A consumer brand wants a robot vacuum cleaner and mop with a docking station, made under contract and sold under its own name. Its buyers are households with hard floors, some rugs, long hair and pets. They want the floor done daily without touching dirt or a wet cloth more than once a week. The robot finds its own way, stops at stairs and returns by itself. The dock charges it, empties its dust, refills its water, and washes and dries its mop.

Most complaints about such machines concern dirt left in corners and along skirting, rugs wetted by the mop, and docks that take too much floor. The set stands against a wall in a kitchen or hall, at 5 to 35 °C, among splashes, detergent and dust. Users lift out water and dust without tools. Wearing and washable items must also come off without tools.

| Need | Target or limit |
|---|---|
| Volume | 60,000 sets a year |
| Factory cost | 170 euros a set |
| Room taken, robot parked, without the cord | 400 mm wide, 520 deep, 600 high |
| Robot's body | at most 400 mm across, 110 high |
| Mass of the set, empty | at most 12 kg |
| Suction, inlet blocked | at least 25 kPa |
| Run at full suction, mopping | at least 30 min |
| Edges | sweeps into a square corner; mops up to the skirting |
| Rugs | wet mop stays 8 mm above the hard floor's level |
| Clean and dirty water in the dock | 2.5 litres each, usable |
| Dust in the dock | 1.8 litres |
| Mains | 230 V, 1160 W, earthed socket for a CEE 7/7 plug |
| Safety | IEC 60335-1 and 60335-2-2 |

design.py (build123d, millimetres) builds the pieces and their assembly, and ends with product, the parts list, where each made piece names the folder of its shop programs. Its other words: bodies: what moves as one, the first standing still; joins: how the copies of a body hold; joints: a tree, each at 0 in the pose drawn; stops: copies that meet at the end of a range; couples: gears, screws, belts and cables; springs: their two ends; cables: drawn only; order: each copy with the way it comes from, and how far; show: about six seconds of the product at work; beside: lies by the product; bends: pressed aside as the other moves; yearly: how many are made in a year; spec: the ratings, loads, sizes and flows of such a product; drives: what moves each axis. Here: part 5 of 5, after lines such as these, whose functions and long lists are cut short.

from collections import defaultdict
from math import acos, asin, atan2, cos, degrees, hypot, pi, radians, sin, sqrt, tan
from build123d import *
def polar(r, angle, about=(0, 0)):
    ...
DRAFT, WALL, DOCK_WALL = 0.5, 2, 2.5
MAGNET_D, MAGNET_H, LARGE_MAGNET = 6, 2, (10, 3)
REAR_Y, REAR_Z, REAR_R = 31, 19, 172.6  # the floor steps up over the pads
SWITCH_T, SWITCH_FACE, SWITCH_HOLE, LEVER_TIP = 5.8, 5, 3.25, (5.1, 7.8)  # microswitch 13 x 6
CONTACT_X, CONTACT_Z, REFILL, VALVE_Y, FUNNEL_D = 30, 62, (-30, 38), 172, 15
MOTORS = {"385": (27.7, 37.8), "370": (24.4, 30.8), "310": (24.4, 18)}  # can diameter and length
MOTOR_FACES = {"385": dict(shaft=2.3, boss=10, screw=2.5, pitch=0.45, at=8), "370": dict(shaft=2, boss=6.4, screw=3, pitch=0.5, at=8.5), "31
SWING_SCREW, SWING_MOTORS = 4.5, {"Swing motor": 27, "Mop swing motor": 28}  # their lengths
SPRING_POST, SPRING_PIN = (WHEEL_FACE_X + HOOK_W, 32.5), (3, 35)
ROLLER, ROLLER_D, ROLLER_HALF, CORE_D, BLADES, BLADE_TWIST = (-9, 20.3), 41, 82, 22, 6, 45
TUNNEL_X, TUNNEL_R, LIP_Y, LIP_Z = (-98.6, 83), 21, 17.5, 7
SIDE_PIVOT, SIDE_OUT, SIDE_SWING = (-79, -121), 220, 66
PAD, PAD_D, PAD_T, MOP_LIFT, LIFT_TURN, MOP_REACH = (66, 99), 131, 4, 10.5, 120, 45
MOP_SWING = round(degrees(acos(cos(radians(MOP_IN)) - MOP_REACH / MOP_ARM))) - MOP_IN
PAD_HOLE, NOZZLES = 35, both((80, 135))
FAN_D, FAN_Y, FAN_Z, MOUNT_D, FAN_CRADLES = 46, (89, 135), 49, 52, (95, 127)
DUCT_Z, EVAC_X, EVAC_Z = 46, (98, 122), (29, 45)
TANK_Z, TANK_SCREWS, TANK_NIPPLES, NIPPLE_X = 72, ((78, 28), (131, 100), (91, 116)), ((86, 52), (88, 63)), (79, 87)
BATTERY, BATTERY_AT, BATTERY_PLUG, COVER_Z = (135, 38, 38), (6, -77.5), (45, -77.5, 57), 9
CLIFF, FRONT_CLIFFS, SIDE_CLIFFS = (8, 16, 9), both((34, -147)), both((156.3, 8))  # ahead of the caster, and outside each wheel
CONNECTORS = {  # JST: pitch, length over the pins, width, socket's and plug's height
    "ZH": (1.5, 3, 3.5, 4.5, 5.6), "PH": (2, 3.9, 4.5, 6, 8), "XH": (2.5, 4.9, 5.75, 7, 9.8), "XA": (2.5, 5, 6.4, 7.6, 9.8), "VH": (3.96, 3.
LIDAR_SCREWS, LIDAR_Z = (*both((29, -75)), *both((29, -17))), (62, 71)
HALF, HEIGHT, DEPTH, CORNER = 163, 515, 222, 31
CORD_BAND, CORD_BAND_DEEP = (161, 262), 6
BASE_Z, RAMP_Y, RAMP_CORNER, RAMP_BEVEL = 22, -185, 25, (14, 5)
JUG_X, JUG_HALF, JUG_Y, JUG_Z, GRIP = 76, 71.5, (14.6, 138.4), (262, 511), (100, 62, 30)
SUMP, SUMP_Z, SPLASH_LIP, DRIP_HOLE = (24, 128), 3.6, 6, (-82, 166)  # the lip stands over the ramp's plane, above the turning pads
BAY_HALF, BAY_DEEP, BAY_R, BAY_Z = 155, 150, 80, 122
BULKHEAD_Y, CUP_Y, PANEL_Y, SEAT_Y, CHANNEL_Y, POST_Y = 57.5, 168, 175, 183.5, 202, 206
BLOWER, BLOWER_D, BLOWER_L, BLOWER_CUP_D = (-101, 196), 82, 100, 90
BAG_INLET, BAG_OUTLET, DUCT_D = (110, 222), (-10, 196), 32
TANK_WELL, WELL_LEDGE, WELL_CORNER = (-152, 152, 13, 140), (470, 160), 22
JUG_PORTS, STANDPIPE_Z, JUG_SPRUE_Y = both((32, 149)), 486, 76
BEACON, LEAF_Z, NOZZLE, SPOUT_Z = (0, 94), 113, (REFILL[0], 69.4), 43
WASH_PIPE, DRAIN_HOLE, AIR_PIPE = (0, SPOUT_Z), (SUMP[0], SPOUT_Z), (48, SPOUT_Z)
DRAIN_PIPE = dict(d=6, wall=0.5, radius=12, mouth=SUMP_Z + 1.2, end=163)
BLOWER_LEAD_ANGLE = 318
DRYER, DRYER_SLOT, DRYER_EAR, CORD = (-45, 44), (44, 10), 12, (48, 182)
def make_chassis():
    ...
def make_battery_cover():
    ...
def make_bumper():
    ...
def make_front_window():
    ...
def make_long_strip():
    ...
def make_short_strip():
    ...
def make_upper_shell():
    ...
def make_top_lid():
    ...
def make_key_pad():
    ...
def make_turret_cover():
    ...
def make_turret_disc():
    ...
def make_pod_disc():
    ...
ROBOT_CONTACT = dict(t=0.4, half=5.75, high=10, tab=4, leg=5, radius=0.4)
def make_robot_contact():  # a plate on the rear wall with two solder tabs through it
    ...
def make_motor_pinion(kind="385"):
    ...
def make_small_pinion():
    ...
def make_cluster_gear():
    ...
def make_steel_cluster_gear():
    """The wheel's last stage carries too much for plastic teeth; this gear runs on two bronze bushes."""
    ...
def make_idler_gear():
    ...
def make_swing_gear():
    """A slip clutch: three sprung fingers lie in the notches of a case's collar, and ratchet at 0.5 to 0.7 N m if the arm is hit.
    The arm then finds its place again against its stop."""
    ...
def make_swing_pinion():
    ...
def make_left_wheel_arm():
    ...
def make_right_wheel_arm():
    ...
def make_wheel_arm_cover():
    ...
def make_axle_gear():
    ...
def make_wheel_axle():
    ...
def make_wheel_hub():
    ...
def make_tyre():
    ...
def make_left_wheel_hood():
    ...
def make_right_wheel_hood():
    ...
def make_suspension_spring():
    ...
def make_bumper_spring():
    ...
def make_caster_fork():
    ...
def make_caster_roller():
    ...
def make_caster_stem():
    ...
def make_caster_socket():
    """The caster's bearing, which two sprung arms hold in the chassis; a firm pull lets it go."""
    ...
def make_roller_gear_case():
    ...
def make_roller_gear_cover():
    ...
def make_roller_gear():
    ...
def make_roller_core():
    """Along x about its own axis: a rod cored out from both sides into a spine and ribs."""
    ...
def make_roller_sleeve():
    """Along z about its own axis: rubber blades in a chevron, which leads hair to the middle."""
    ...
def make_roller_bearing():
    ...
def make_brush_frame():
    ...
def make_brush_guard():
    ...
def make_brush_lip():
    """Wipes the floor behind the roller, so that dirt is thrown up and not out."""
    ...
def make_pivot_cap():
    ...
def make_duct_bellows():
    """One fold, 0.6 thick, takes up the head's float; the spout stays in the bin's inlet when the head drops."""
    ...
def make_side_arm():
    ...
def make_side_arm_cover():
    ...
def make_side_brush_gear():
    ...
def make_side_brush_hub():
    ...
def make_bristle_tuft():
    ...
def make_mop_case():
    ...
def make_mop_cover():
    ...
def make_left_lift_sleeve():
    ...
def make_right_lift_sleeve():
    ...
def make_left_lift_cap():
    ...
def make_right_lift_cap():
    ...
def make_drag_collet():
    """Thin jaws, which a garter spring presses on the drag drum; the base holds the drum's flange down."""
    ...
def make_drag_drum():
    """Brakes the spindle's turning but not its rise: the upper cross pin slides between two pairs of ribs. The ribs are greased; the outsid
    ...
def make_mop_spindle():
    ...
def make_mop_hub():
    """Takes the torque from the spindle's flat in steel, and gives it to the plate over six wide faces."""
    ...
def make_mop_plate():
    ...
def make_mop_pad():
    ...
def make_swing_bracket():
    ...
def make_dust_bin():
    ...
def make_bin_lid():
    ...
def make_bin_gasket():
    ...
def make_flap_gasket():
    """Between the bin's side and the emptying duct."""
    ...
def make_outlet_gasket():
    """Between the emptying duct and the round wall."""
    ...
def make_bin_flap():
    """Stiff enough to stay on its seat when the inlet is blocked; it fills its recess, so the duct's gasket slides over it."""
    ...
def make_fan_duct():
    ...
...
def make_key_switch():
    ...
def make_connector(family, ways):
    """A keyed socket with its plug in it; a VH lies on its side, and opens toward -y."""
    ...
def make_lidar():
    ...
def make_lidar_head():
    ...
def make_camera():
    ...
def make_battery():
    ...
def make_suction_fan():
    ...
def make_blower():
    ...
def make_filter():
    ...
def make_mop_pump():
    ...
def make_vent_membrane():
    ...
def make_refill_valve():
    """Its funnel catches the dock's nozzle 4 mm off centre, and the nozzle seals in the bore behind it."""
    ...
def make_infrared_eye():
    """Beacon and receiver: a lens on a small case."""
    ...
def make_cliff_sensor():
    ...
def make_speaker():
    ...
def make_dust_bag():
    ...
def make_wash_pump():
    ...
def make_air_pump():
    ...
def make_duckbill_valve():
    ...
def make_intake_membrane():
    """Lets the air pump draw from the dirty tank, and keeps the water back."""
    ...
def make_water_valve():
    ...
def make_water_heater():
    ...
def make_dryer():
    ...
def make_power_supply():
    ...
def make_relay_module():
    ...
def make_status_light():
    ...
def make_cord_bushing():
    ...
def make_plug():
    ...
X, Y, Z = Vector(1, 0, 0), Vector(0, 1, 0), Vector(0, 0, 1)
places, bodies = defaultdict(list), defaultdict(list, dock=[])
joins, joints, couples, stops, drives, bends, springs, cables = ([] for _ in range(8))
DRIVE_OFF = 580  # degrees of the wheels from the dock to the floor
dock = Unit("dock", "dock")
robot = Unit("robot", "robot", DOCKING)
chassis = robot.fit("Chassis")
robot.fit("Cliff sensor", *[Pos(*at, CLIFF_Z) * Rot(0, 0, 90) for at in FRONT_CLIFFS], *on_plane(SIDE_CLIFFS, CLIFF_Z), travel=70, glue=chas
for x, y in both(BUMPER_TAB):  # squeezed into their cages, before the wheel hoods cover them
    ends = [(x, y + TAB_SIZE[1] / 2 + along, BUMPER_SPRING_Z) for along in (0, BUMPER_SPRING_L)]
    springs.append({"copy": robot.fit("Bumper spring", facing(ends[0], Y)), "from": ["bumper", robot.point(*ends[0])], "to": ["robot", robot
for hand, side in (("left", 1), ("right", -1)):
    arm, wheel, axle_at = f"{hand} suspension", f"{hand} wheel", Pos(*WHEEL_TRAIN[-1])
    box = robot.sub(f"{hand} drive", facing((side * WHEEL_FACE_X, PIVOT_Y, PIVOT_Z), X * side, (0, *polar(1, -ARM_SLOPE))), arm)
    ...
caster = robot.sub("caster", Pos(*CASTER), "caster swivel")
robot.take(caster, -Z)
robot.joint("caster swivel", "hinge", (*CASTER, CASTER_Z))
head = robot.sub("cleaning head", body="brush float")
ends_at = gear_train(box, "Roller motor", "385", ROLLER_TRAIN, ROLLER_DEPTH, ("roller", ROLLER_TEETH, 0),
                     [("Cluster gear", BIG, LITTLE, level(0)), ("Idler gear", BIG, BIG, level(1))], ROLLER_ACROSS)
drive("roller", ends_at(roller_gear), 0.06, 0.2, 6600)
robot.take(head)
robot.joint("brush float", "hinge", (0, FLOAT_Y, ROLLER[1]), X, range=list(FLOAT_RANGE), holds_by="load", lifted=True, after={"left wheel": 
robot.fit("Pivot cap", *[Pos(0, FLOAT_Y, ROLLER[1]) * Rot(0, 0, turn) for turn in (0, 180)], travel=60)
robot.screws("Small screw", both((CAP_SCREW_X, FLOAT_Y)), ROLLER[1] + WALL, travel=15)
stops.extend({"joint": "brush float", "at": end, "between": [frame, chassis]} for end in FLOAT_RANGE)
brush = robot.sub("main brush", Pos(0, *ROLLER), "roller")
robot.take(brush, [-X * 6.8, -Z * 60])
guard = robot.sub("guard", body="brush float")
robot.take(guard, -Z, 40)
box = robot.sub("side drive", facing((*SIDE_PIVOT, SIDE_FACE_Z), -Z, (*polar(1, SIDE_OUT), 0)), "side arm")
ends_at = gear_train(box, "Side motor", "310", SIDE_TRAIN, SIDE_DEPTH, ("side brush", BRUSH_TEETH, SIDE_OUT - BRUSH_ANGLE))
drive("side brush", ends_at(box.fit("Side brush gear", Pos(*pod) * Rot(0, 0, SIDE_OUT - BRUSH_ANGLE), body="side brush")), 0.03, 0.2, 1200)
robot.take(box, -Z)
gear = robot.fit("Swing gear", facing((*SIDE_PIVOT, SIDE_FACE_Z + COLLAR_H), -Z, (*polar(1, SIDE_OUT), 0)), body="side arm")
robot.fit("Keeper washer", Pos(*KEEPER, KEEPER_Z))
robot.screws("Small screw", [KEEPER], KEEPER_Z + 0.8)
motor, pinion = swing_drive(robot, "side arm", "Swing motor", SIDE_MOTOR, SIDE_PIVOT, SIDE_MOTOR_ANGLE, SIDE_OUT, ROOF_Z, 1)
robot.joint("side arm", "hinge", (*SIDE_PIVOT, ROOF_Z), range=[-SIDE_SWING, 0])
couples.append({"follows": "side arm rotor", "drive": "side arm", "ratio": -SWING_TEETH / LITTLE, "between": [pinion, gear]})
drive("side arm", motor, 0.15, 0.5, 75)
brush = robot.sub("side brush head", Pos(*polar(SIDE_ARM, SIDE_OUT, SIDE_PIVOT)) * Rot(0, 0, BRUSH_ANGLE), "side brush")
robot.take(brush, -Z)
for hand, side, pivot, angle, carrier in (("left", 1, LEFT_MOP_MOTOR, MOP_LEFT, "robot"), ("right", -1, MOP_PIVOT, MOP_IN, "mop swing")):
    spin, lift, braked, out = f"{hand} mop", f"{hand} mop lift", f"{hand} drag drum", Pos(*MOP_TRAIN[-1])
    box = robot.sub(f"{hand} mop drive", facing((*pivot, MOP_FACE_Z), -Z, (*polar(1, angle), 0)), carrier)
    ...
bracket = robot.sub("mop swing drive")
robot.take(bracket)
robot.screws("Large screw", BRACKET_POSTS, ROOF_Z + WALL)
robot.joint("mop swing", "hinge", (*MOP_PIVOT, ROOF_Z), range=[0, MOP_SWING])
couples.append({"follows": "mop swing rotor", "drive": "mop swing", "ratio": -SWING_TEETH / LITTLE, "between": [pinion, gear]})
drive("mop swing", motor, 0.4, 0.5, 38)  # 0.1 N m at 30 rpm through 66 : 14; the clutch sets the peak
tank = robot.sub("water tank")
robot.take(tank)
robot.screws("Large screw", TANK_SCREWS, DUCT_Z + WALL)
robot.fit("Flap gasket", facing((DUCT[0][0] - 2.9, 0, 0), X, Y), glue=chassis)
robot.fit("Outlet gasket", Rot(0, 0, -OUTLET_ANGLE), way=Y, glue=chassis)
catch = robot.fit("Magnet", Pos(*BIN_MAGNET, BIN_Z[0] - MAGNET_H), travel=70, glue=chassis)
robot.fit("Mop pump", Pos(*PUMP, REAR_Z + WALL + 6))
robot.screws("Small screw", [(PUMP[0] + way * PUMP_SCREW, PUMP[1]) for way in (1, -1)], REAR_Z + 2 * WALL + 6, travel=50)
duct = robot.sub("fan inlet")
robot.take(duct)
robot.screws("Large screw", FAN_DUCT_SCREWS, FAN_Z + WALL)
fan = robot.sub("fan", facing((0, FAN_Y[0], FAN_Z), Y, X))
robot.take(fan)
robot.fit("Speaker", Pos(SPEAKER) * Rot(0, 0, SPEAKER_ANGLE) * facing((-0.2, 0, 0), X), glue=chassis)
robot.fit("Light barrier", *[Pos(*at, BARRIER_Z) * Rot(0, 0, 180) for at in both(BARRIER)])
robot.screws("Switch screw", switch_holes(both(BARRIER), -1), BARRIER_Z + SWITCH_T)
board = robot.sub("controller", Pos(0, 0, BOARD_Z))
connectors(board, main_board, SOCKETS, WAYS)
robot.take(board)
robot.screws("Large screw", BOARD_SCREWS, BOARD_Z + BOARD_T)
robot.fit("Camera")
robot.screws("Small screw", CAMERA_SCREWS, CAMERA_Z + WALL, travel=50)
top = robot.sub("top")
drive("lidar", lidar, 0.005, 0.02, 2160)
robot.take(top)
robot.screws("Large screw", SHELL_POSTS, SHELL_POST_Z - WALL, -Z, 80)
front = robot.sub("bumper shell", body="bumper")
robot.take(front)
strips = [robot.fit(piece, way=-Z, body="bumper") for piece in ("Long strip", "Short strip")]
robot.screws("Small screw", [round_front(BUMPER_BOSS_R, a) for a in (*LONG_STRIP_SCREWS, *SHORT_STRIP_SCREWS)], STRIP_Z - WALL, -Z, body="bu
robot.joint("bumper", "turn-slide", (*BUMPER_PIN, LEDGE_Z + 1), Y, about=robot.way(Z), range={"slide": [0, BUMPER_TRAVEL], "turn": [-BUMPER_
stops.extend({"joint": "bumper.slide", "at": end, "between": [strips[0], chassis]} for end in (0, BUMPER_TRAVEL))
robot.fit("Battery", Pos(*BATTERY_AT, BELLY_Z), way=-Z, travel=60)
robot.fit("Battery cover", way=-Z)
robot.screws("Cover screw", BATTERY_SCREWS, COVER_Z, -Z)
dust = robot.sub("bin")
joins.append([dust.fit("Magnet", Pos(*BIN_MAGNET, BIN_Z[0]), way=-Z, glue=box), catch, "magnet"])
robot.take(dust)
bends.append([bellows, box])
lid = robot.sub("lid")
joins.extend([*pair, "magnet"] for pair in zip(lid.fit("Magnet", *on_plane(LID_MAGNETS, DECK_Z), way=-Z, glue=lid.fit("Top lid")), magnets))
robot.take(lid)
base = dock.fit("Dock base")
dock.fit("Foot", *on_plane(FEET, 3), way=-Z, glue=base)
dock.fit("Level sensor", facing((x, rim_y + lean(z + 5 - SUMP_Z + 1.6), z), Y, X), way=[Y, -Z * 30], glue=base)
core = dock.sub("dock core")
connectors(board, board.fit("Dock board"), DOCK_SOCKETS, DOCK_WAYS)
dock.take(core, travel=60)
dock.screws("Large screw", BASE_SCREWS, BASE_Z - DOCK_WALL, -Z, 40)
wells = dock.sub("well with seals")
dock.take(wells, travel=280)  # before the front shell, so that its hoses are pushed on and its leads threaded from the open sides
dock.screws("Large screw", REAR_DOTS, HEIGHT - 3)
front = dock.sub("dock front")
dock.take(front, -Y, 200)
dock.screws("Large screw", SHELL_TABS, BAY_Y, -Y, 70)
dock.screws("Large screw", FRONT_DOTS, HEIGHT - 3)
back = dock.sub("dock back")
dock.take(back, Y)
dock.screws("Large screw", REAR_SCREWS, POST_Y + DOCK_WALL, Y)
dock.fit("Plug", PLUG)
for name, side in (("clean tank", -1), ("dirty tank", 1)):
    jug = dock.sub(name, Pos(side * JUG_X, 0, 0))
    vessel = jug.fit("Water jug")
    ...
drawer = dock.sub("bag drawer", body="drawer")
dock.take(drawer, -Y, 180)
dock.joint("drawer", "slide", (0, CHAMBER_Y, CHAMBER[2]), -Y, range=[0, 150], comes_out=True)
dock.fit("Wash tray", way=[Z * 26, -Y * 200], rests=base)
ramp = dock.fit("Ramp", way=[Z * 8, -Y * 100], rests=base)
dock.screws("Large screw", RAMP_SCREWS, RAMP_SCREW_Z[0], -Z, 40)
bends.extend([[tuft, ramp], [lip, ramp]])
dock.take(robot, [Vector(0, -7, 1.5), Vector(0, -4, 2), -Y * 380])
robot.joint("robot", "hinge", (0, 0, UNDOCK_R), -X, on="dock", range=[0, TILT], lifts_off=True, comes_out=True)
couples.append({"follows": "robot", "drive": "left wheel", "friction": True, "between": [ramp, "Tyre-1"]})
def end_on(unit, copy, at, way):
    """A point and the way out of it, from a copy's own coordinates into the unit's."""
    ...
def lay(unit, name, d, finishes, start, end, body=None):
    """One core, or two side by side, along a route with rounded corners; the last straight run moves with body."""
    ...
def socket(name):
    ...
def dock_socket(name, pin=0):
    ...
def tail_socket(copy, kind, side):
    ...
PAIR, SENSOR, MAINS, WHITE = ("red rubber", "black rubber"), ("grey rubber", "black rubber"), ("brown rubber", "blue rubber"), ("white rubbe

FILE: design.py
LEADS = {  # from the main board's socket of that name: thickness, colour, far end, and the body that carries it
    "battery": (2, PAIR, ((*BATTERY_PLUG[:2], BATTERY_PLUG[2] - 0.5), Z)),  # with a loop that lets the pack come out to be unplugged
    "fan": (1.7, PAIR, end_on(robot, "Suction fan-1", (4.5 - FAN_D / 2, 0, (FAN_Y[1] - FAN_Y[0]) / 2), -X)),
    "roller": (1.3, PAIR, end_on(robot, "Roller motor-1", (0, 0, -MOTORS["385"][1] - 4), -Z), "brush float"),
    "left wheel": (1.2, SENSOR, end_on(robot, "Wheel motor-1", (0, 0, 0.5 - MOTORS["385"][1] - ENCODER_L), -Z), "left suspension"),
    "right wheel": (1.2, SENSOR, end_on(robot, "Wheel motor-2", (0, 0, 0.5 - MOTORS["385"][1] - ENCODER_L), -Z), "right suspension"),
    "left mop": (1.1, PAIR, tail_socket("Mop motor-1", "370", 1)),
    "right mop": (1.1, PAIR, tail_socket("Mop motor-2", "370", -1), "mop swing"),
    "side brush": (1.1, PAIR, tail_socket("Side motor-1", "310", 1), "side arm"),
    "side arm": (1, SENSOR, end_on(robot, "Swing motor-1", (0, -7.5, 4.6 - SWING_MOTORS["Swing motor"]), Z)),
    "mop swing": (1, SENSOR, end_on(robot, "Mop swing motor-1", (3, -7.5, 4.6 - SWING_MOTORS["Mop swing motor"]), X)),
    "mop pump": (1, PAIR, end_on(robot, "Mop pump-1", (0, -7.2, 17), -Y)),
    "lidar": (1, SENSOR, end_on(robot, "Lidar-1", (0, 0, LIDAR_Z[0] + 0.5), -Z)),
    "camera": (1, SENSOR, end_on(robot, "Camera-1", (27.5, -154, 66), X)),
    "receiver": (1, SENSOR, end_on(robot, "Dock receiver-1", (7, 0, -4), X)),
    "speaker": (1, PAIR, end_on(robot, "Speaker-1", (0, 10.5, 3), -Z)),
    **{f"{hand} drop": (0.9, SENSOR, end_on(robot, f"Microswitch-{k}", (0, -4.6, 2.9), -Y)) for k, hand in ((1, "left"), (2, "right"))},
    **{f"{hand} bumper": (0.9, SENSOR, end_on(robot, f"Light barrier-{k}", (0, 1.5, SWITCH_T - 0.4), Z)) for k, hand in ((1, "left"), (2, "right"))},
    "tank": (1, SENSOR, end_on(robot, "Level sensor-1", (9.5, 0, 2), X)),
    **{f"{place} cliff": (1, SENSOR, end_on(robot, f"Cliff sensor-{k + 1}", (0, 0, CLIFF[2] - 0.5), Z)) for k, place in enumerate(("left front", "right front", "left side", "right side"))},
}
HOSES = {
    "refill": (end_on(robot, "Refill valve-1", (0, 0, -18), -Z), ((NIPPLE_X[0] + 1, *TANK_NIPPLES[1]), -X)),
    "suction": (((NIPPLE_X[0] + 1, *TANK_NIPPLES[0]), -X), end_on(robot, "Mop pump-1", (14, 6, 25), X)),
    "left pad": (end_on(robot, "Mop pump-1", (14, 6, 32), X), ((*NOZZLES[0], REAR_Z + WALL + 6), Z)),
    "right pad": (end_on(robot, "Mop pump-1", (-14, -6, 25), -X), ((*NOZZLES[1], REAR_Z + WALL + 6), Z)),
}
for name, (start, end) in HOSES.items():
    lay(robot, name, 4, WHITE, start, end)
for name, (d, finish, *end) in LEADS.items():
    lay(robot, name, d, finish, socket(name), *end)
for k, (finish, side) in enumerate(zip(PAIR, (1, -1))):
    (x, y, z), way = socket("charge")
    lay(robot, f"contact {k + 1}", 1.3, [finish], ((x + side * 1.25, y, z), way), end_on(robot, f"Robot contact-{k + 1}", (side * ROBOT_CONTACT["half"], 0, ROBOT_CONTACT["leg"] - 0.3), Z))


def barb(piece, side, tip):
    return end_on(dock, f"{piece}-1", (side * 10, tip - 1, 18), Y)


def relay(pole):
    return end_on(dock, "Relay module-1", (10 * pole, 20, 7), Y)


def tank_spout(k):
    return (*JUG_SEATS[k], WELL_LEDGE[0] - 17), -Z


def bay_nipple(at):
    return (at[0], BAY_DEEP + DOCK_WALL + 8, at[1]), Y


DOCK_HOSES = {
    "clean water": (tank_spout(3), barb("Wash pump", 1, 42)),
    "to valve": (barb("Wash pump", -1, 42), barb("Water valve", 1, 38)),
    "to heater": (barb("Water valve", -1, 38), barb("Water heater", 1, 44)),
    "to tray": (barb("Water heater", -1, 44), bay_nipple(WASH_PIPE)),
    "to robot": (end_on(dock, "Water valve-1", (-15.5, -5, 18), -Y), bay_nipple(NOZZLE)),
    "vacuum": (tank_spout(0), barb("Air pump", 1, 42)),
    "exhaust": (end_on(dock, "Air pump-1", (-21, -5, 26), -Y), bay_nipple(AIR_PIPE)),  # the damp air goes to the basin
    "dirty water": (tank_spout(1), ((DRAIN_HOLE[0], DRAIN_PIPE["end"] - 1, DRAIN_HOLE[1]), Y)),
    "drip": (tank_spout(2), ((*DRIP_HOLE, BASE_Z - 4), Z)),  # the clean tank breathes through it, and what is spilt on its seat runs out under the dock
    "dip": (((*JUG_SEATS[3], STANDPIPE_Z - 1), Z), ((-JUG_X, 116, JUG_Z[0] + 6), Z)),
}
DOCK_LEADS = {
    "cord": (6.6, WHITE, end_on(dock, "Plug-1", (0, 0, 61), Z), ((CORD[0], DEPTH - CORD_BAND_DEEP - 9, CORD[1]), Y)),
    "mains": (2.4, MAINS, ((CORD[0], DEPTH - CORD_BAND_DEEP - 9, CORD[1]), -Y), relay(-2)),
    "earth": (2.4, ("#7fb800 rubber",), ((CORD[0] + 2.1, DEPTH - CORD_BAND_DEEP - 9, CORD[1]), -Y), end_on(dock, "Water heater-1", (-14, -35.5, 16), -Y)),  # to the heater's earth stud
    "supply mains": (2.4, MAINS, relay(-1), end_on(dock, "Power supply-1", (-34, -27.7, 7), -Y)),
    "heater": (2.4, MAINS, relay(0), end_on(dock, "Water heater-1", (12, -35.5, 16), -Y)),
    "dryer": (2.4, MAINS, relay(1), end_on(dock, "Dryer-1", (-14.5, -20, 16), -X)),
    "blower": (2.4, MAINS, relay(2), end_on(dock, "Blower-1", (*polar(BLOWER_D / 2 - 4.5, BLOWER_LEAD_ANGLE), BLOWER_L / 2), (*polar(1, BLOWER_LEAD_ANGLE), 0))),
    "supply": (1.6, PAIR, dock_socket("supply"), end_on(dock, "Power supply-1", (34, -22, 11.5), Z)),
    "relays": (1.2, SENSOR, dock_socket("relays"), end_on(dock, "Relay module-1", (0, -16, 8.5), Z)),
    **{name: (1.3, PAIR, dock_socket(name), end_on(dock, f"{name}-1", (8, tail, 17), -Y)) for name, tail in (("Wash pump", -35.5), ("Air pump", -35.5), ("Water valve", -29.5))},
    "thermistor": (1, SENSOR, dock_socket("thermistor"), end_on(dock, "Water heater-1", (23.5, 10, 16), X)),
    "beacon": (1, SENSOR, dock_socket("beacon"), end_on(dock, "Dock beacon-1", (0, 0, -6.5), -Z)),
    "light": (1, SENSOR, dock_socket("light"), end_on(dock, "Status light-1", (-7.5, 5.5, 0), -X)),
    **{name: (1, SENSOR, dock_socket(name), end_on(dock, f"Level sensor-{k}", (-9.5, 0, 2), -X)) for name, k in (("basin level", 2), ("clean level", 3), ("dirty level", 4))},
    "dirty tank": (1, SENSOR, dock_socket("dirty tank"), end_on(dock, "Hall switch-1", (0, 0, 3.5), Z)),
    **{f"leaf {k + 1}": (1.3, [finish], dock_socket("contacts", side * CONNECTORS["PH"][0] / 2), ((side * (CONTACT_X + 4.3), BAY_DEEP - 0.6, LEAF_Z + 2.5), Y)) for k, (finish, side) in enumerate(zip(PAIR, (1, -1)))},
}
for name, (start, end) in DOCK_HOSES.items():
    lay(dock, name, 6, WHITE, start, end)
for name, row in DOCK_LEADS.items():
    lay(dock, name, *row)


# ================================================================ pieces
def made(material, finish, **words):
    return {"material": material, "finish": finish, **words}


MADE = {
    "Chassis": made("PC-ABS V0", "black plastic"),
    "Battery cover": made("PC-ABS V0", "black plastic"),
    "Bumper": made("ABS", "white plastic"),
    "Front window": made("PC", "#0b0b0d plastic"),
    "Long strip": made("ABS", "white plastic"),
    "Short strip": made("ABS", "white plastic"),
    "Upper shell": made("ABS", "white plastic"),
    "Top lid": made("ABS", "white plastic"),
    "Key pad": made("silicone", "white plastic"),
    "Turret cover": made("PC-ABS", "white plastic"),
    "Turret disc": made("aluminium 5052-H32", "#c9b8a2 paint"),
    "Pod disc": made("aluminium 5052-H32", "#c9b8a2 paint"),
    "Robot contact": made("brass C260", "gold"),
    "Motor pinion": made("PA6", "#e8e0c8 plastic"),
    "Small pinion": made("PA6", "#e8e0c8 plastic"),
    "Steel cluster gear": made("sintered steel", "steel"),
    "Cluster gear": made("acetal (POM)", "white plastic"),
    "Nylon cluster gear": made("PA6", "#e8e0c8 plastic"),
    "Idler gear": made("PA6", "#e8e0c8 plastic"),
    "Swing gear": made("acetal (POM)", "white plastic"),
    "Swing pinion": made("sintered steel", "steel"),
    "Left wheel arm": made("PC-ABS", "dark grey plastic"),
    "Right wheel arm": made("PC-ABS", "dark grey plastic"),
    "Wheel arm cover": made("PC-ABS", "dark grey plastic"),
    "Axle gear": made("sintered steel", "steel"),
    "Wheel axle": made("free-cutting steel 11SMnPb30", "zinc steel"),
    "Wheel hub": made("ABS", "dark grey plastic"),
    "Tyre": made("TPE", "black rubber"),
    "Left wheel hood": made("ABS", "black plastic"),
    "Right wheel hood": made("ABS", "black plastic"),
    "Suspension spring": made("stainless steel 304", "stainless steel"),
    "Bumper spring": made("stainless steel 304", "stainless steel"),
    "Caster fork": made("PA6", "black plastic"),
    "Caster roller": made("acetal (POM)", "black plastic"),
    "Caster stem": made("cold-heading steel C10C", "zinc steel"),
    "Caster socket": made("acetal (POM)", "white plastic"),
    "Roller gear case": made("PC-ABS", "dark grey plastic"),
    "Roller gear cover": made("PC-ABS", "dark grey plastic"),
    "Roller gear": made("acetal (POM)", "white plastic"),
    "Roller core": made("PA6-GF30", "grey plastic"),
    "Roller sleeve": made("rubber", "dark grey rubber"),
    "Roller bearing": made("acetal (POM)", "grey plastic"),
    "Brush frame": made("ABS", "dark grey plastic"),
    "Brush guard": made("ABS", "dark grey plastic"),
    "Pivot cap": made("ABS", "dark grey plastic"),
    "Duct bellows": made("silicone", "grey rubber"),
    "Side arm": made("PC-ABS", "white plastic"),
    "Side arm cover": made("PC-ABS", "white plastic"),
    "Side brush gear": made("acetal (POM)", "white plastic"),
    "Side brush hub": made("ABS", "white plastic"),
    "Mop case": made("PC-ABS", "dark grey plastic"),
    "Mop cover": made("PC-ABS", "dark grey plastic"),
    "Left lift sleeve": made("PA6", "#e8e0c8 plastic"),
    "Right lift sleeve": made("PA6", "#e8e0c8 plastic"),
    "Left lift cap": made("PA6", "#e8e0c8 plastic"),
    "Right lift cap": made("PA6", "#e8e0c8 plastic"),
    "Mop spindle": made("stainless steel 420", "stainless steel"),
    "Drag drum": made("PA6", "#e8e0c8 plastic"),
    "Drag collet": made("acetal (POM)", "white plastic", flexible=True),
    "Mop hub": made("sintered stainless steel", "stainless steel"),
    "Mop plate": made("ABS", "grey plastic"),
    "Mop pad": made("felt", "light grey fabric"),
    "Swing bracket": made("PC-ABS", "dark grey plastic"),
    "Dust bin": made("PC", "clear"),
    "Bin lid": made("PC", "clear"),
    "Bin gasket": made("foam", "black rubber"),
    "Flap gasket": made("foam", "black rubber"),
    "Outlet gasket": made("foam", "black rubber"),
    "Jug gasket": made("foam", "black rubber"),
    "Brush lip": made("rubber EPDM", "black rubber"),
    "Bin flap": made("rubber EPDM", "black rubber"),
    "Fan duct": made("ABS", "black plastic"),
    "Fan gasket": made("foam", "black rubber"),
    "Fan mount": made("silicone", "grey rubber"),
    "Water tank": made("ABS", "grey plastic"),
    "Water tank lid": made("ABS", "grey plastic"),
    "Main board": made("FR4", "green plastic"),
    "Front shell": made("ABS", "white plastic"),
    "Rear shell": made("ABS V0", "white plastic"),
    "Bag door": made("ABS", "#cdbca6 paint"),
    "Ramp": made("ABS", "#9b9b9d plastic"),
    "Dock base": made("ABS", "grey plastic"),
    "Wash tray": made("PP", "grey plastic"),
    "Inner frame": made("ABS V0", "#77777a plastic"),
    "Blower cap": made("PC-ABS V0", "dark grey plastic"),
    "Blower mount": made("rubber EPDM", "black rubber"),
    "Duct seal": made("foam", "black rubber"),
    "Bag drawer": made("ABS", "grey plastic"),
    "Collar holder": made("ABS", "grey plastic"),
    "Motor filter": made("foam", "black rubber"),
    "Drain pipe": made("stainless steel 304", "stainless steel"),
    "Drawer gasket": made("foam", "black rubber"),
    "Equipment panel": made("ABS V0", "grey plastic"),
    "Duct cover": made("ABS V0", "grey plastic"),
    "Port seal": made("foam", "black rubber"),
    "Refill nozzle": made("silicone", "grey rubber"),
    "Dock contact": made("phosphor bronze", "gold", flexible=True),
    "Tank well": made("ABS", "white plastic"),
    "Water jug": made("PP", "grey plastic"),
    "Jug lid": made("PP", "white plastic"),
    "Jug handle": made("PP", "white plastic"),
    "Seal retainer": made("ABS", "white plastic"),
    "Dock board": made("FR4", "green plastic"),
}


def bought(name, material, finish, grams, **words):
    return {"bought": name, "material": material, "finish": finish, "grams": grams, **words}


def motor_unit(piece, name, grams, face, shaft_grams=0.3):
    holes = [{"male": False, "d": face["screw"], "pitch": face["pitch"], "from": [way * face["at"], 0, 0], "to": [way * face["at"], 0, -3]} for way in (1, -1)]
    return {piece: bought(name, "steel", "zinc steel", grams, threads=holes), piece + " shaft": bought(name, "steel", "steel", shaft_grams)}


MICROSWITCH, LIDAR = "subminiature microswitch with lever, 13 x 6, 3 A", "triangulating lidar with motor and index encoder, 5 V 2 W, 6 scans a second"
BOUGHT = {
    "Large screw": {"bought": "TAPPING 2.9x9.5"},
    "Small screw": {"bought": "TAPPING 2.2x6.5"},
    "Switch screw": {"bought": "TAPPING 1.9x9.5"},
    # The motors' screws are ordered with a nylon locking patch, since liquid thread lock cracks PC-ABS.
    **{f"Motor screw M{d}": {"bought": f"ISO7045 M{d}x5"} for d in (2, 2.5, 3)},
    "Swing motor screw": {"bought": "ISO7045 M1.6x4"},
    "Cover screw": bought("countersunk screw for plastics 2.5 x 8", "steel", "blackened steel", 0.3, threads=[{"male": True, "d": 2.5, "pitch": -1.1, "from": [0, 0, -1.1], "to": [0, 0, -8]}]),
    **{f"Pin {size}": {"bought": f"ISO2338 {size}"} for size in ("2x12", "2x14", "2x16", "2x20")},
    "Spring pin": bought("steel pin 3 x 35, knurled for 5 at one end", "steel", "zinc steel", 1.9),
    "Caster pin": bought("steel pin 3 x 30, knurled for 5 at one end", "steel", "zinc steel", 1.7),
    "Keeper washer": bought("large or penny washer ISO7093 M3, 9 x 0.8, zinc steel", "mild steel", "zinc steel", 0.35),
    "Large magnet": {"bought": "MAGNET 10x3"},
    "Magnet": {"bought": "MAGNET 6x2"},
    "Garter spring": bought("garter spring, 18 inside as fitted (15 free), coil 1.6, 3 N, stainless", "stainless spring steel 301", "stainless steel", 0.4, flexible=True),
    "O-ring": {"bought": "ORING 6x1.5"},
    "Foot": {"bought": "FOOT 10x3"},
    "Gear bush": bought("sintered bronze bush 2 x 3 x 3", "sintered bronze", "bronze", 0.07),
    "Axle bush": bought("sintered bronze bush 6 x 10 x 6", "sintered bronze", "bronze", 2),
    **motor_unit("Wheel motor", "brushed DC motor 385 with Hall encoder and suppression capacitors, knurled shaft, 14.4 V, 7500 rpm", 80, MOTOR_FACES["385"]),
    **motor_unit("Roller motor", "brushed DC motor 385 with suppression capacitors, knurled shaft, 14.4 V, 11000 rpm", 75, MOTOR_FACES["385"]),
    **motor_unit("Side motor", "brushed DC motor 310 with suppression capacitors, knurled shaft, 14.4 V, 7000 rpm", 24, MOTOR_FACES["310"]),
    **motor_unit("Mop motor", "brushed DC motor 370 with suppression capacitors, knurled shaft, 14.4 V, 9000 rpm", 51, MOTOR_FACES["370"]),
    **motor_unit("Swing motor", "micro metal gear motor N10 with encoder, 12 V, 60 rpm", 10, dict(screw=1.6, pitch=0.35, at=SWING_SCREW), 0.55),
    **motor_unit("Mop swing motor", "micro metal gear motor N20 with encoder, 12 V, 30 rpm, 0.1 N m", 12, dict(screw=1.6, pitch=0.35, at=SWING_SCREW), 0.55),
    "Microswitch": bought(MICROSWITCH, "PA6", "black plastic", 0.7),
    "Microswitch lever": bought(MICROSWITCH, "stainless spring steel 301", "stainless steel", 0.06, flexible=True),
    "Light barrier": bought("slotted infrared light barrier, 3 mm gap, 3.3 V", "PC", "black plastic", 0.8),
    "Level sensor": bought("capacitive water level sensor, potted, reads through the wall, 3.3 to 5 V", "PC", "black plastic", 2),
    "Key switch": bought("key switch for reflow, 6 square and 7 high, 1.6 N", "PA6", "black plastic", 0.3),
    **{name: bought(f"JST {name[10:]}-way socket with its crimped plug", "PA6", "white plastic", 2 if "VH" in name else 0.4) for name in places if name.startswith("Connector")},
    "Lidar": bought(LIDAR, "PC-ABS", "black plastic", 115),
    "Lidar head": bought(LIDAR, "PC", "#e8480f plastic", 55),
    "Camera": bought("camera and line laser module with image processor and radio, 5 V 3 W", "PC-ABS", "black plastic", 38),
    "Cliff sensor": bought("infrared reflective cliff sensor, 3.3 V", "PC", "black plastic", 1.5),
    "Dock receiver": bought("infrared receiver and sender 38 kHz, 3.3 V", "PC", "black plastic", 2),
    "Speaker": bought("voice speaker, 28 across, 8 ohm, 1 W", "steel", "zinc steel", 6),
    "Battery": bought("lithium-ion battery 4S2P, 14.4 V 5.2 Ah, with protection board and thermistor", "PVC", "blue plastic", 400),
    "Suction fan": bought("brushless suction fan with driver, 14.4 V 55 W, 28 kPa", "PBT-GF30", "black plastic", 170),
    "Filter": bought("pleated filter E11, 78 x 40 x 8", "paper", "white paper", 9),
    "Mop pump": bought("peristaltic water pump, 12 V 1 W", "acetal (POM)", "white plastic", 28),
    "Vent membrane": bought("self-adhesive venting membrane, 8 across, water-tight", "fabric", "white fabric", 0.1),
    "Refill valve": bought("check valve with funnel mouth for a 3 mm hose", "acetal (POM)", "grey plastic", 1.5),
    "Bristle tuft": bought("tuft of nylon bristles 2.6 x 68", "PA6", "black plastic", 0.4, flexible=True),
    "Blower": bought("through-flow vacuum motor 230 V 700 W with thermal fuse, double insulated", "steel", "zinc steel", 950),
    "Dust bag": bought("nonwoven dust bag 3 L with collar", "fabric", "white fabric", 25),
    "Dock beacon": bought("infrared beacon 940 nm with 38 kHz receiver, 5 V", "PC", "black plastic", 2),
    "Status light": bought("green status LED with lens, 5 V", "PC", "#cfe8d2 plastic", 1),
    "Wash pump": bought("diaphragm water pump 20 V 5 W, with anti-siphon valve and hose unions", "PP", "black plastic", 110),
    "Air pump": bought("diaphragm vacuum pump 20 V 6 W, with 8 kPa relief valve and hose unions", "PP", "black plastic", 115),
    "Duckbill valve": bought("duckbill check valve for a 6 mm spout", "silicone", "grey rubber", 0.4),
    "Hall switch": bought("Hall switch, potted, 5 V", "PC", "black plastic", 1),
    "Intake membrane": bought("water-repellent membrane filter for a 6 mm spout", "PP", "white plastic", 2),
    "Water valve": bought("three-way solenoid valve 20 V 3 W, with hose unions", "PP", "white plastic", 60),
    "Water heater": bought("insulated flow heater 230 V 1100 W with thermistor, thermostat, thermal fuse and hose unions", "PPS-GF40", "black plastic", 190),
    "Dryer": bought("hot air fan with PTC heater 230 V 45 W, thermostat and thermal fuse", "PBT-GF30", "black plastic", 120),
    "Power supply": bought("power supply in a drip-proof case, 230 V to 20 V, 2 A, 40 W, with fuse", "PC", "black plastic", 190),
    "Relay module": bought("relay module in a drip-proof case, 3 channels 250 V 10 A, with fuse", "FR4", "blue plastic", 55),
    "Cord bushing": bought("strain relief bushing, hole 12 x 10.8, round cord 6.8", "PA6", "white plastic", 1.4),
    "Plug": bought("earthed 10 A mains plug, moulded on 1.5 m of cord 3 x 1 mm2", "PVC", "white plastic", 156),
}


def copies(name, piece):
    return [at * piece for at in places[name]]


if __name__ == "__main__":
    assembly = Compound(children=[
        *copies("Chassis", make_chassis()),  # Chassis
        *copies("Cliff sensor", make_cliff_sensor()),  # Cliff sensor
        *copies("Left wheel arm", make_left_wheel_arm()),  # Left wheel arm
        *copies("Axle bush", make_axle_bush()),  # Axle bush
        *copies("Wheel axle", make_wheel_axle()),  # Wheel axle
        *copies("Wheel motor", make_motor("385", encoder=True)),  # Wheel motor
        *copies("Wheel motor shaft", make_motor_shaft("385")),  # Wheel motor shaft
        *copies("Motor screw M2.5", make_motor_screw(2.5)),  # Motor screw M2.5
        *copies("Motor pinion", make_motor_pinion()),  # Motor pinion
        *copies("Pin 2x20", make_pin(2, 20)),  # Pin 2x20
        *copies("Cluster gear", make_cluster_gear()),  # Cluster gear
        *copies("Nylon cluster gear", make_cluster_gear()),  # Nylon cluster gear
        *copies("Steel cluster gear", make_steel_cluster_gear()),  # Steel cluster gear
        *copies("Gear bush", make_gear_bush()),  # Gear bush
        *copies("Axle gear", make_axle_gear()),  # Axle gear
        *copies("Wheel arm cover", make_wheel_arm_cover()),  # Wheel arm cover
        *copies("Small screw", make_small_screw()),  # Small screw
        *copies("Wheel hub", make_wheel_hub()),  # Wheel hub
        *copies("Tyre", make_tyre()),  # Tyre
        *copies("Spring pin", make_pin(*SPRING_PIN)),  # Spring pin
        *copies("Suspension spring", make_suspension_spring()),  # Suspension spring
        *copies("Left wheel hood", make_left_wheel_hood()),  # Left wheel hood
        *copies("Microswitch", make_microswitch()),  # Microswitch
        *copies("Microswitch lever", make_microswitch_lever()),  # Microswitch lever
        *copies("Switch screw", make_switch_screw()),  # Switch screw
        *copies("Large screw", make_large_screw()),  # Large screw
        *copies("Right wheel arm", make_right_wheel_arm()),  # Right wheel arm
        *copies("Right wheel hood", make_right_wheel_hood()),  # Right wheel hood
        *copies("Caster fork", make_caster_fork()),  # Caster fork
        *copies("Caster roller", make_caster_roller()),  # Caster roller
        *copies("Caster pin", make_pin(3, 30)),  # Caster pin
        *copies("Caster stem", make_caster_stem()),  # Caster stem
        *copies("Caster socket", make_caster_socket()),  # Caster socket
        *copies("Brush frame", make_brush_frame()),  # Brush frame
        *copies("Roller gear case", make_roller_gear_case()),  # Roller gear case
        *copies("Roller motor", make_motor("385")),  # Roller motor
        *copies("Roller motor shaft", make_motor_shaft("385")),  # Roller motor shaft
        *copies("Pin 2x12", make_pin(2, 12)),  # Pin 2x12
        *copies("Idler gear", make_idler_gear()),  # Idler gear
        *copies("Roller gear", make_roller_gear()),  # Roller gear
        *copies("Roller gear cover", make_roller_gear_cover()),  # Roller gear cover
        *copies("Duct bellows", make_duct_bellows()),  # Duct bellows
        *copies("Pivot cap", make_pivot_cap()),  # Pivot cap
        *copies("Roller core", make_roller_core()),  # Roller core
        *copies("Roller sleeve", make_roller_sleeve()),  # Roller sleeve
        *copies("Roller bearing", make_roller_bearing()),  # Roller bearing
        *copies("Brush guard", make_brush_guard()),  # Brush guard
        *copies("Brush lip", make_brush_lip()),  # Brush lip
        *copies("Side arm", make_side_arm()),  # Side arm
        *copies("Pod disc", make_pod_disc()),  # Pod disc
        *copies("Side motor", make_motor("310")),  # Side motor
        *copies("Side motor shaft", make_motor_shaft("310")),  # Side motor shaft
        *copies("Motor screw M2", make_motor_screw(2)),  # Motor screw M2
        *copies("Small pinion", make_small_pinion()),  # Small pinion
        *copies("Pin 2x16", make_pin(2, 16)),  # Pin 2x16
        *copies("Side brush gear", make_side_brush_gear()),  # Side brush gear
        *copies("Side arm cover", make_side_arm_cover()),  # Side arm cover
        *copies("Swing gear", make_swing_gear()),  # Swing gear
        *copies("Keeper washer", make_keeper_washer()),  # Keeper washer
        *copies("Swing motor", make_gear_motor(SWING_MOTORS["Swing motor"])),  # Swing motor
        *copies("Swing motor shaft", make_gear_motor_shaft()),  # Swing motor shaft
        *copies("Swing motor screw", make_gear_motor_screw()),  # Swing motor screw
        *copies("Swing pinion", make_swing_pinion()),  # Swing pinion
        *copies("Side brush hub", make_side_brush_hub()),  # Side brush hub
        *copies("Bristle tuft", make_bristle_tuft()),  # Bristle tuft
        *copies("Mop case", make_mop_case()),  # Mop case
        *copies("Mop motor", make_motor("370")),  # Mop motor
        *copies("Mop motor shaft", make_motor_shaft("370")),  # Mop motor shaft
        *copies("Motor screw M3", make_motor_screw(3)),  # Motor screw M3
        *copies("Mop spindle", make_mop_spindle()),  # Mop spindle
        *copies("Pin 2x14", make_pin(2, 14)),  # Pin 2x14
        *copies("Left lift sleeve", make_left_lift_sleeve()),  # Left lift sleeve
        *copies("Left lift cap", make_left_lift_cap()),  # Left lift cap

        *copies("O-ring", make_o_ring()),  # O-ring
        *copies("Mop cover", make_mop_cover()),  # Mop cover
        *copies("Mop plate", make_mop_plate()),  # Mop plate
        *copies("Drag drum", make_drag_drum()),  # Drag drum
        *copies("Drag collet", make_drag_collet()),  # Drag collet
        *copies("Garter spring", make_garter_spring()),  # Garter spring
        *copies("Mop hub", make_mop_hub()),  # Mop hub
        *copies("Mop pad", make_mop_pad()),  # Mop pad
        *copies("Right lift sleeve", make_right_lift_sleeve()),  # Right lift sleeve
        *copies("Right lift cap", make_right_lift_cap()),  # Right lift cap
        *copies("Swing bracket", make_swing_bracket()),  # Swing bracket
        *copies("Mop swing motor", make_gear_motor(SWING_MOTORS["Mop swing motor"])),  # Mop swing motor
        *copies("Mop swing motor shaft", make_gear_motor_shaft()),  # Mop swing motor shaft
        *copies("Water tank", make_water_tank()),  # Water tank
        *copies("Water tank lid", make_water_tank_lid()),  # Water tank lid
        *copies("Vent membrane", make_vent_membrane()),  # Vent membrane
        *copies("Level sensor", make_sensor(20, 10)),  # Level sensor
        *copies("Flap gasket", make_flap_gasket()),  # Flap gasket
        *copies("Outlet gasket", make_outlet_gasket()),  # Outlet gasket
        *copies("Magnet", make_magnet(MAGNET_D)),  # Magnet
        *copies("Mop pump", make_mop_pump()),  # Mop pump
        *copies("Fan duct", make_fan_duct()),  # Fan duct
        *copies("Fan gasket", make_fan_gasket()),  # Fan gasket
        *copies("Suction fan", make_suction_fan()),  # Suction fan
        *copies("Fan mount", make_fan_mount()),  # Fan mount
        *copies("Speaker", make_speaker()),  # Speaker
        *copies("Bumper spring", make_bumper_spring()),  # Bumper spring
        *copies("Light barrier", make_light_barrier()),  # Light barrier
        *copies("Main board", make_main_board()),  # Main board
        *copies("Key switch", make_key_switch()),  # Key switch
        *copies("Connector PH 6", make_connector("PH", 6)),  # Connector PH 6
        *copies("Connector PH 2", make_connector("PH", 2)),  # Connector PH 2
        *copies("Connector PH 3", make_connector("PH", 3)),  # Connector PH 3
        *copies("Connector PH 4", make_connector("PH", 4)),  # Connector PH 4
        *copies("Connector ZH 2", make_connector("ZH", 2)),  # Connector ZH 2
        *copies("Connector ZH 3", make_connector("ZH", 3)),  # Connector ZH 3
        *copies("Connector ZH 4", make_connector("ZH", 4)),  # Connector ZH 4
        *copies("Connector XA 2", make_connector("XA", 2)),  # Connector XA 2
        *copies("Connector XH 2", make_connector("XH", 2)),  # Connector XH 2
        *copies("Connector VH 4", make_connector("VH", 4)),  # Connector VH 4
        *copies("Connector VH 3", make_connector("VH", 3)),  # Connector VH 3
        *copies("Camera", make_camera()),  # Camera
        *copies("Upper shell", make_upper_shell()),  # Upper shell
        *copies("Key pad", make_key_pad()),  # Key pad
        *copies("Turret cover", make_turret_cover()),  # Turret cover
        *copies("Turret disc", make_turret_disc()),  # Turret disc
        *copies("Lidar", make_lidar()),  # Lidar
        *copies("Lidar head", make_lidar_head()),  # Lidar head
        *copies("Robot contact", make_robot_contact()),  # Robot contact
        *copies("Dock receiver", make_infrared_eye()),  # Dock receiver
        *copies("Refill valve", make_refill_valve()),  # Refill valve
        *copies("Bumper", make_bumper()),  # Bumper
        *copies("Front window", make_front_window()),  # Front window
        *copies("Long strip", make_long_strip()),  # Long strip
        *copies("Short strip", make_short_strip()),  # Short strip
        *copies("Battery", make_battery()),  # Battery
        *copies("Battery cover", make_battery_cover()),  # Battery cover
        *copies("Cover screw", make_cover_screw()),  # Cover screw
        *copies("Dust bin", make_dust_bin()),  # Dust bin
        *copies("Bin flap", make_bin_flap()),  # Bin flap
        *copies("Filter", make_filter()),  # Filter
        *copies("Bin lid", make_bin_lid()),  # Bin lid
        *copies("Bin gasket", make_bin_gasket()),  # Bin gasket
        *copies("Top lid", make_top_lid()),  # Top lid
        *copies("Dock base", make_dock_base()),  # Dock base
        *copies("Foot", make_foot()),  # Foot
        *copies("Inner frame", make_inner_frame()),  # Inner frame
        *copies("Large magnet", make_magnet(*LARGE_MAGNET)),  # Large magnet
        *copies("Dock contact", make_dock_contact()),  # Dock contact
        *copies("Refill nozzle", make_refill_nozzle()),  # Refill nozzle
        *copies("Dock beacon", make_infrared_eye()),  # Dock beacon
        *copies("Drain pipe", make_drain_pipe()),  # Drain pipe
        *copies("Motor filter", make_motor_filter()),  # Motor filter
        *copies("Blower", make_blower()),  # Blower
        *copies("Blower mount", make_blower_mount()),  # Blower mount
        *copies("Blower cap", make_blower_cap()),  # Blower cap
        *copies("Equipment panel", make_equipment_panel()),  # Equipment panel
        *copies("Duct seal", make_duct_seal()),  # Duct seal
        *copies("Port seal", make_port_seal()),  # Port seal
        *copies("Duct cover", make_duct_cover()),  # Duct cover
        *copies("Wash pump", make_wash_pump()),  # Wash pump
        *copies("Water valve", make_water_valve()),  # Water valve
        *copies("Water heater", make_water_heater()),  # Water heater
        *copies("Air pump", make_air_pump()),  # Air pump
        *copies("Dryer", make_dryer()),  # Dryer
        *copies("Dock board", make_dock_board()),  # Dock board
        *copies("Connector XH 5", make_connector("XH", 5)),  # Connector XH 5
        *copies("Connector XH 3", make_connector("XH", 3)),  # Connector XH 3
        *copies("Connector XH 4", make_connector("XH", 4)),  # Connector XH 4
        *copies("Power supply", make_power_supply()),  # Power supply
        *copies("Relay module", make_relay_module()),  # Relay module
        *copies("Front shell", make_front_shell()),  # Front shell
        *copies("Status light", make_status_light()),  # Status light
        *copies("Tank well", make_tank_well()),  # Tank well
        *copies("Seal retainer", make_seal_retainer()),  # Seal retainer
        *copies("Hall switch", make_sensor(16, 10)),  # Hall switch
        *copies("Rear shell", make_rear_shell()),  # Rear shell
        *copies("Cord bushing", make_cord_bushing()),  # Cord bushing
        *copies("Plug", make_plug()),  # Plug
        *copies("Water jug", make_water_jug()),  # Water jug
        *copies("Jug lid", make_jug_lid()),  # Jug lid
        *copies("Jug handle", make_jug_handle()),  # Jug handle
        *copies("Duckbill valve", make_duckbill_valve()),  # Duckbill valve
        *copies("Jug gasket", make_jug_gasket()),  # Jug gasket
        *copies("Intake membrane", make_intake_membrane()),  # Intake membrane
        *copies("Bag door", make_bag_door()),  # Bag door
        *copies("Bag drawer", make_bag_drawer()),  # Bag drawer
        *copies("Collar holder", make_collar_holder()),  # Collar holder
        *copies("Drawer gasket", make_drawer_gasket()),  # Drawer gasket
        *copies("Dust bag", make_dust_bag()),  # Dust bag
        *copies("Wash tray", make_wash_tray()),  # Wash tray
        *copies("Ramp", make_ramp()),  # Ramp
    ])

# The roller throws backward, the side brush sweeps inward, and each mop turns the way that runs its pad down.
WORK = {"roller": 2200, "side brush": -1440, "left mop": -1260, "right mop": 1260}
product = {
    "name": "Robot vacuum and mop with docking station",
    "yearly": 60000,
    "pieces": {**{name: {"folder": name.lower().replace(" ", "_"), **words} for name, words in MADE.items()}, **BOUGHT},
    "bodies": dict(bodies),
    "joins": joins,
    "joints": sorted(joints, key=lambda joint: joint["name"] != "robot"),
    "stops": stops,
    "couples": couples,
    "drives": drives,
    "springs": springs,
    "bends": bends,
    # Rails of the dock: 230 V 5 A from the plug, through the relay module's fuse and relays to the blower (3 A), the water
    #   heater (4.8 A) and the dryer (0.2 A), which never run together; 20 V 2 A from the power supply to the dock board,
    #   whose MOSFETs switch the wash pump, air pump, valve and charging leaves; 5 V 0.4 A from its step-down converter for the
    #   relay coils, beacon, light, thermistor, the three level sensors and the dirty tank's Hall switch. Each has the cable of
    #   its name. The cord's earth goes to the water heater's tube; no other metal on mains can be touched, dry or through the water.
    # Rails of the robot: 20 V 1.3 A from the contacts to the BQ24650 charger, which ends at 16.8 V and heeds the pack's thermistor;
    #   14.4 V from the battery through a 10 A fuse and the main switch, which the front key or the dock closes; 5 V 1.5 A from
    #   the step-down converter for lidar, camera and amplifier; 3.3 V 0.2 A for controller, gyro, encoders and sensors.
    # Each of the eight brushed motors has a DRV8870 bridge (3.6 A peak), whose shunt limits its current, and the cable of its name;
    #   the wheel and swing motors' cables carry their encoders too, and the controller reads the other four's currents. The fan
    #   (3.8 A) has its own driver, the mop pump a MOSFET. Cliff sensors, drop switches, the bumper's light barriers, the tank's level
    #   sensor and the keys go to the controller's inputs; either key stops all bridges. Robot and dock talk both ways by infrared,
    #   between receiver and beacon. There are no brakes.
    "cables": cables,
    "order": dock.steps,
    "beside": ["Plug-1"],
    "show": [
        {"move": {"side arm": -SIDE_SWING, "lidar": 400}, "seconds": 0.8},
        {"move": {"left wheel": DRIVE_OFF, "right wheel": DRIVE_OFF, "lidar": 1500}, "seconds": 2},
        {"move": {"side arm": 0, "left mop": -360, "right mop": 360, "left mop lift": LIFT_TURN, "right mop lift": -LIFT_TURN, "mop swing": MOP_SWING, "lidar": 2100}, "seconds": 1},
        {"move": {**WORK, "lidar": 3300}, "seconds": 2.2, "steady": True},
    ],
    "spec": {"size": [None, None, HEIGHT], "grams": 10700, "volts": 230, "watts": 1160, "hot": {"Water heater-1": 80, "Dryer-1": 60},
             "flows": [{"of": "air", "in": robot.point(0, ROLLER[0] + 14, LIP_Z), "out": robot.point(0, 45, 50)},
                       {"of": "air", "in": robot.point(sum(EVAC_X) / 2, 120, sum(EVAC_Z) / 2), "out": [BAG_INLET[0], CUP_Y - 20, BAG_INLET[1]]}]},
}
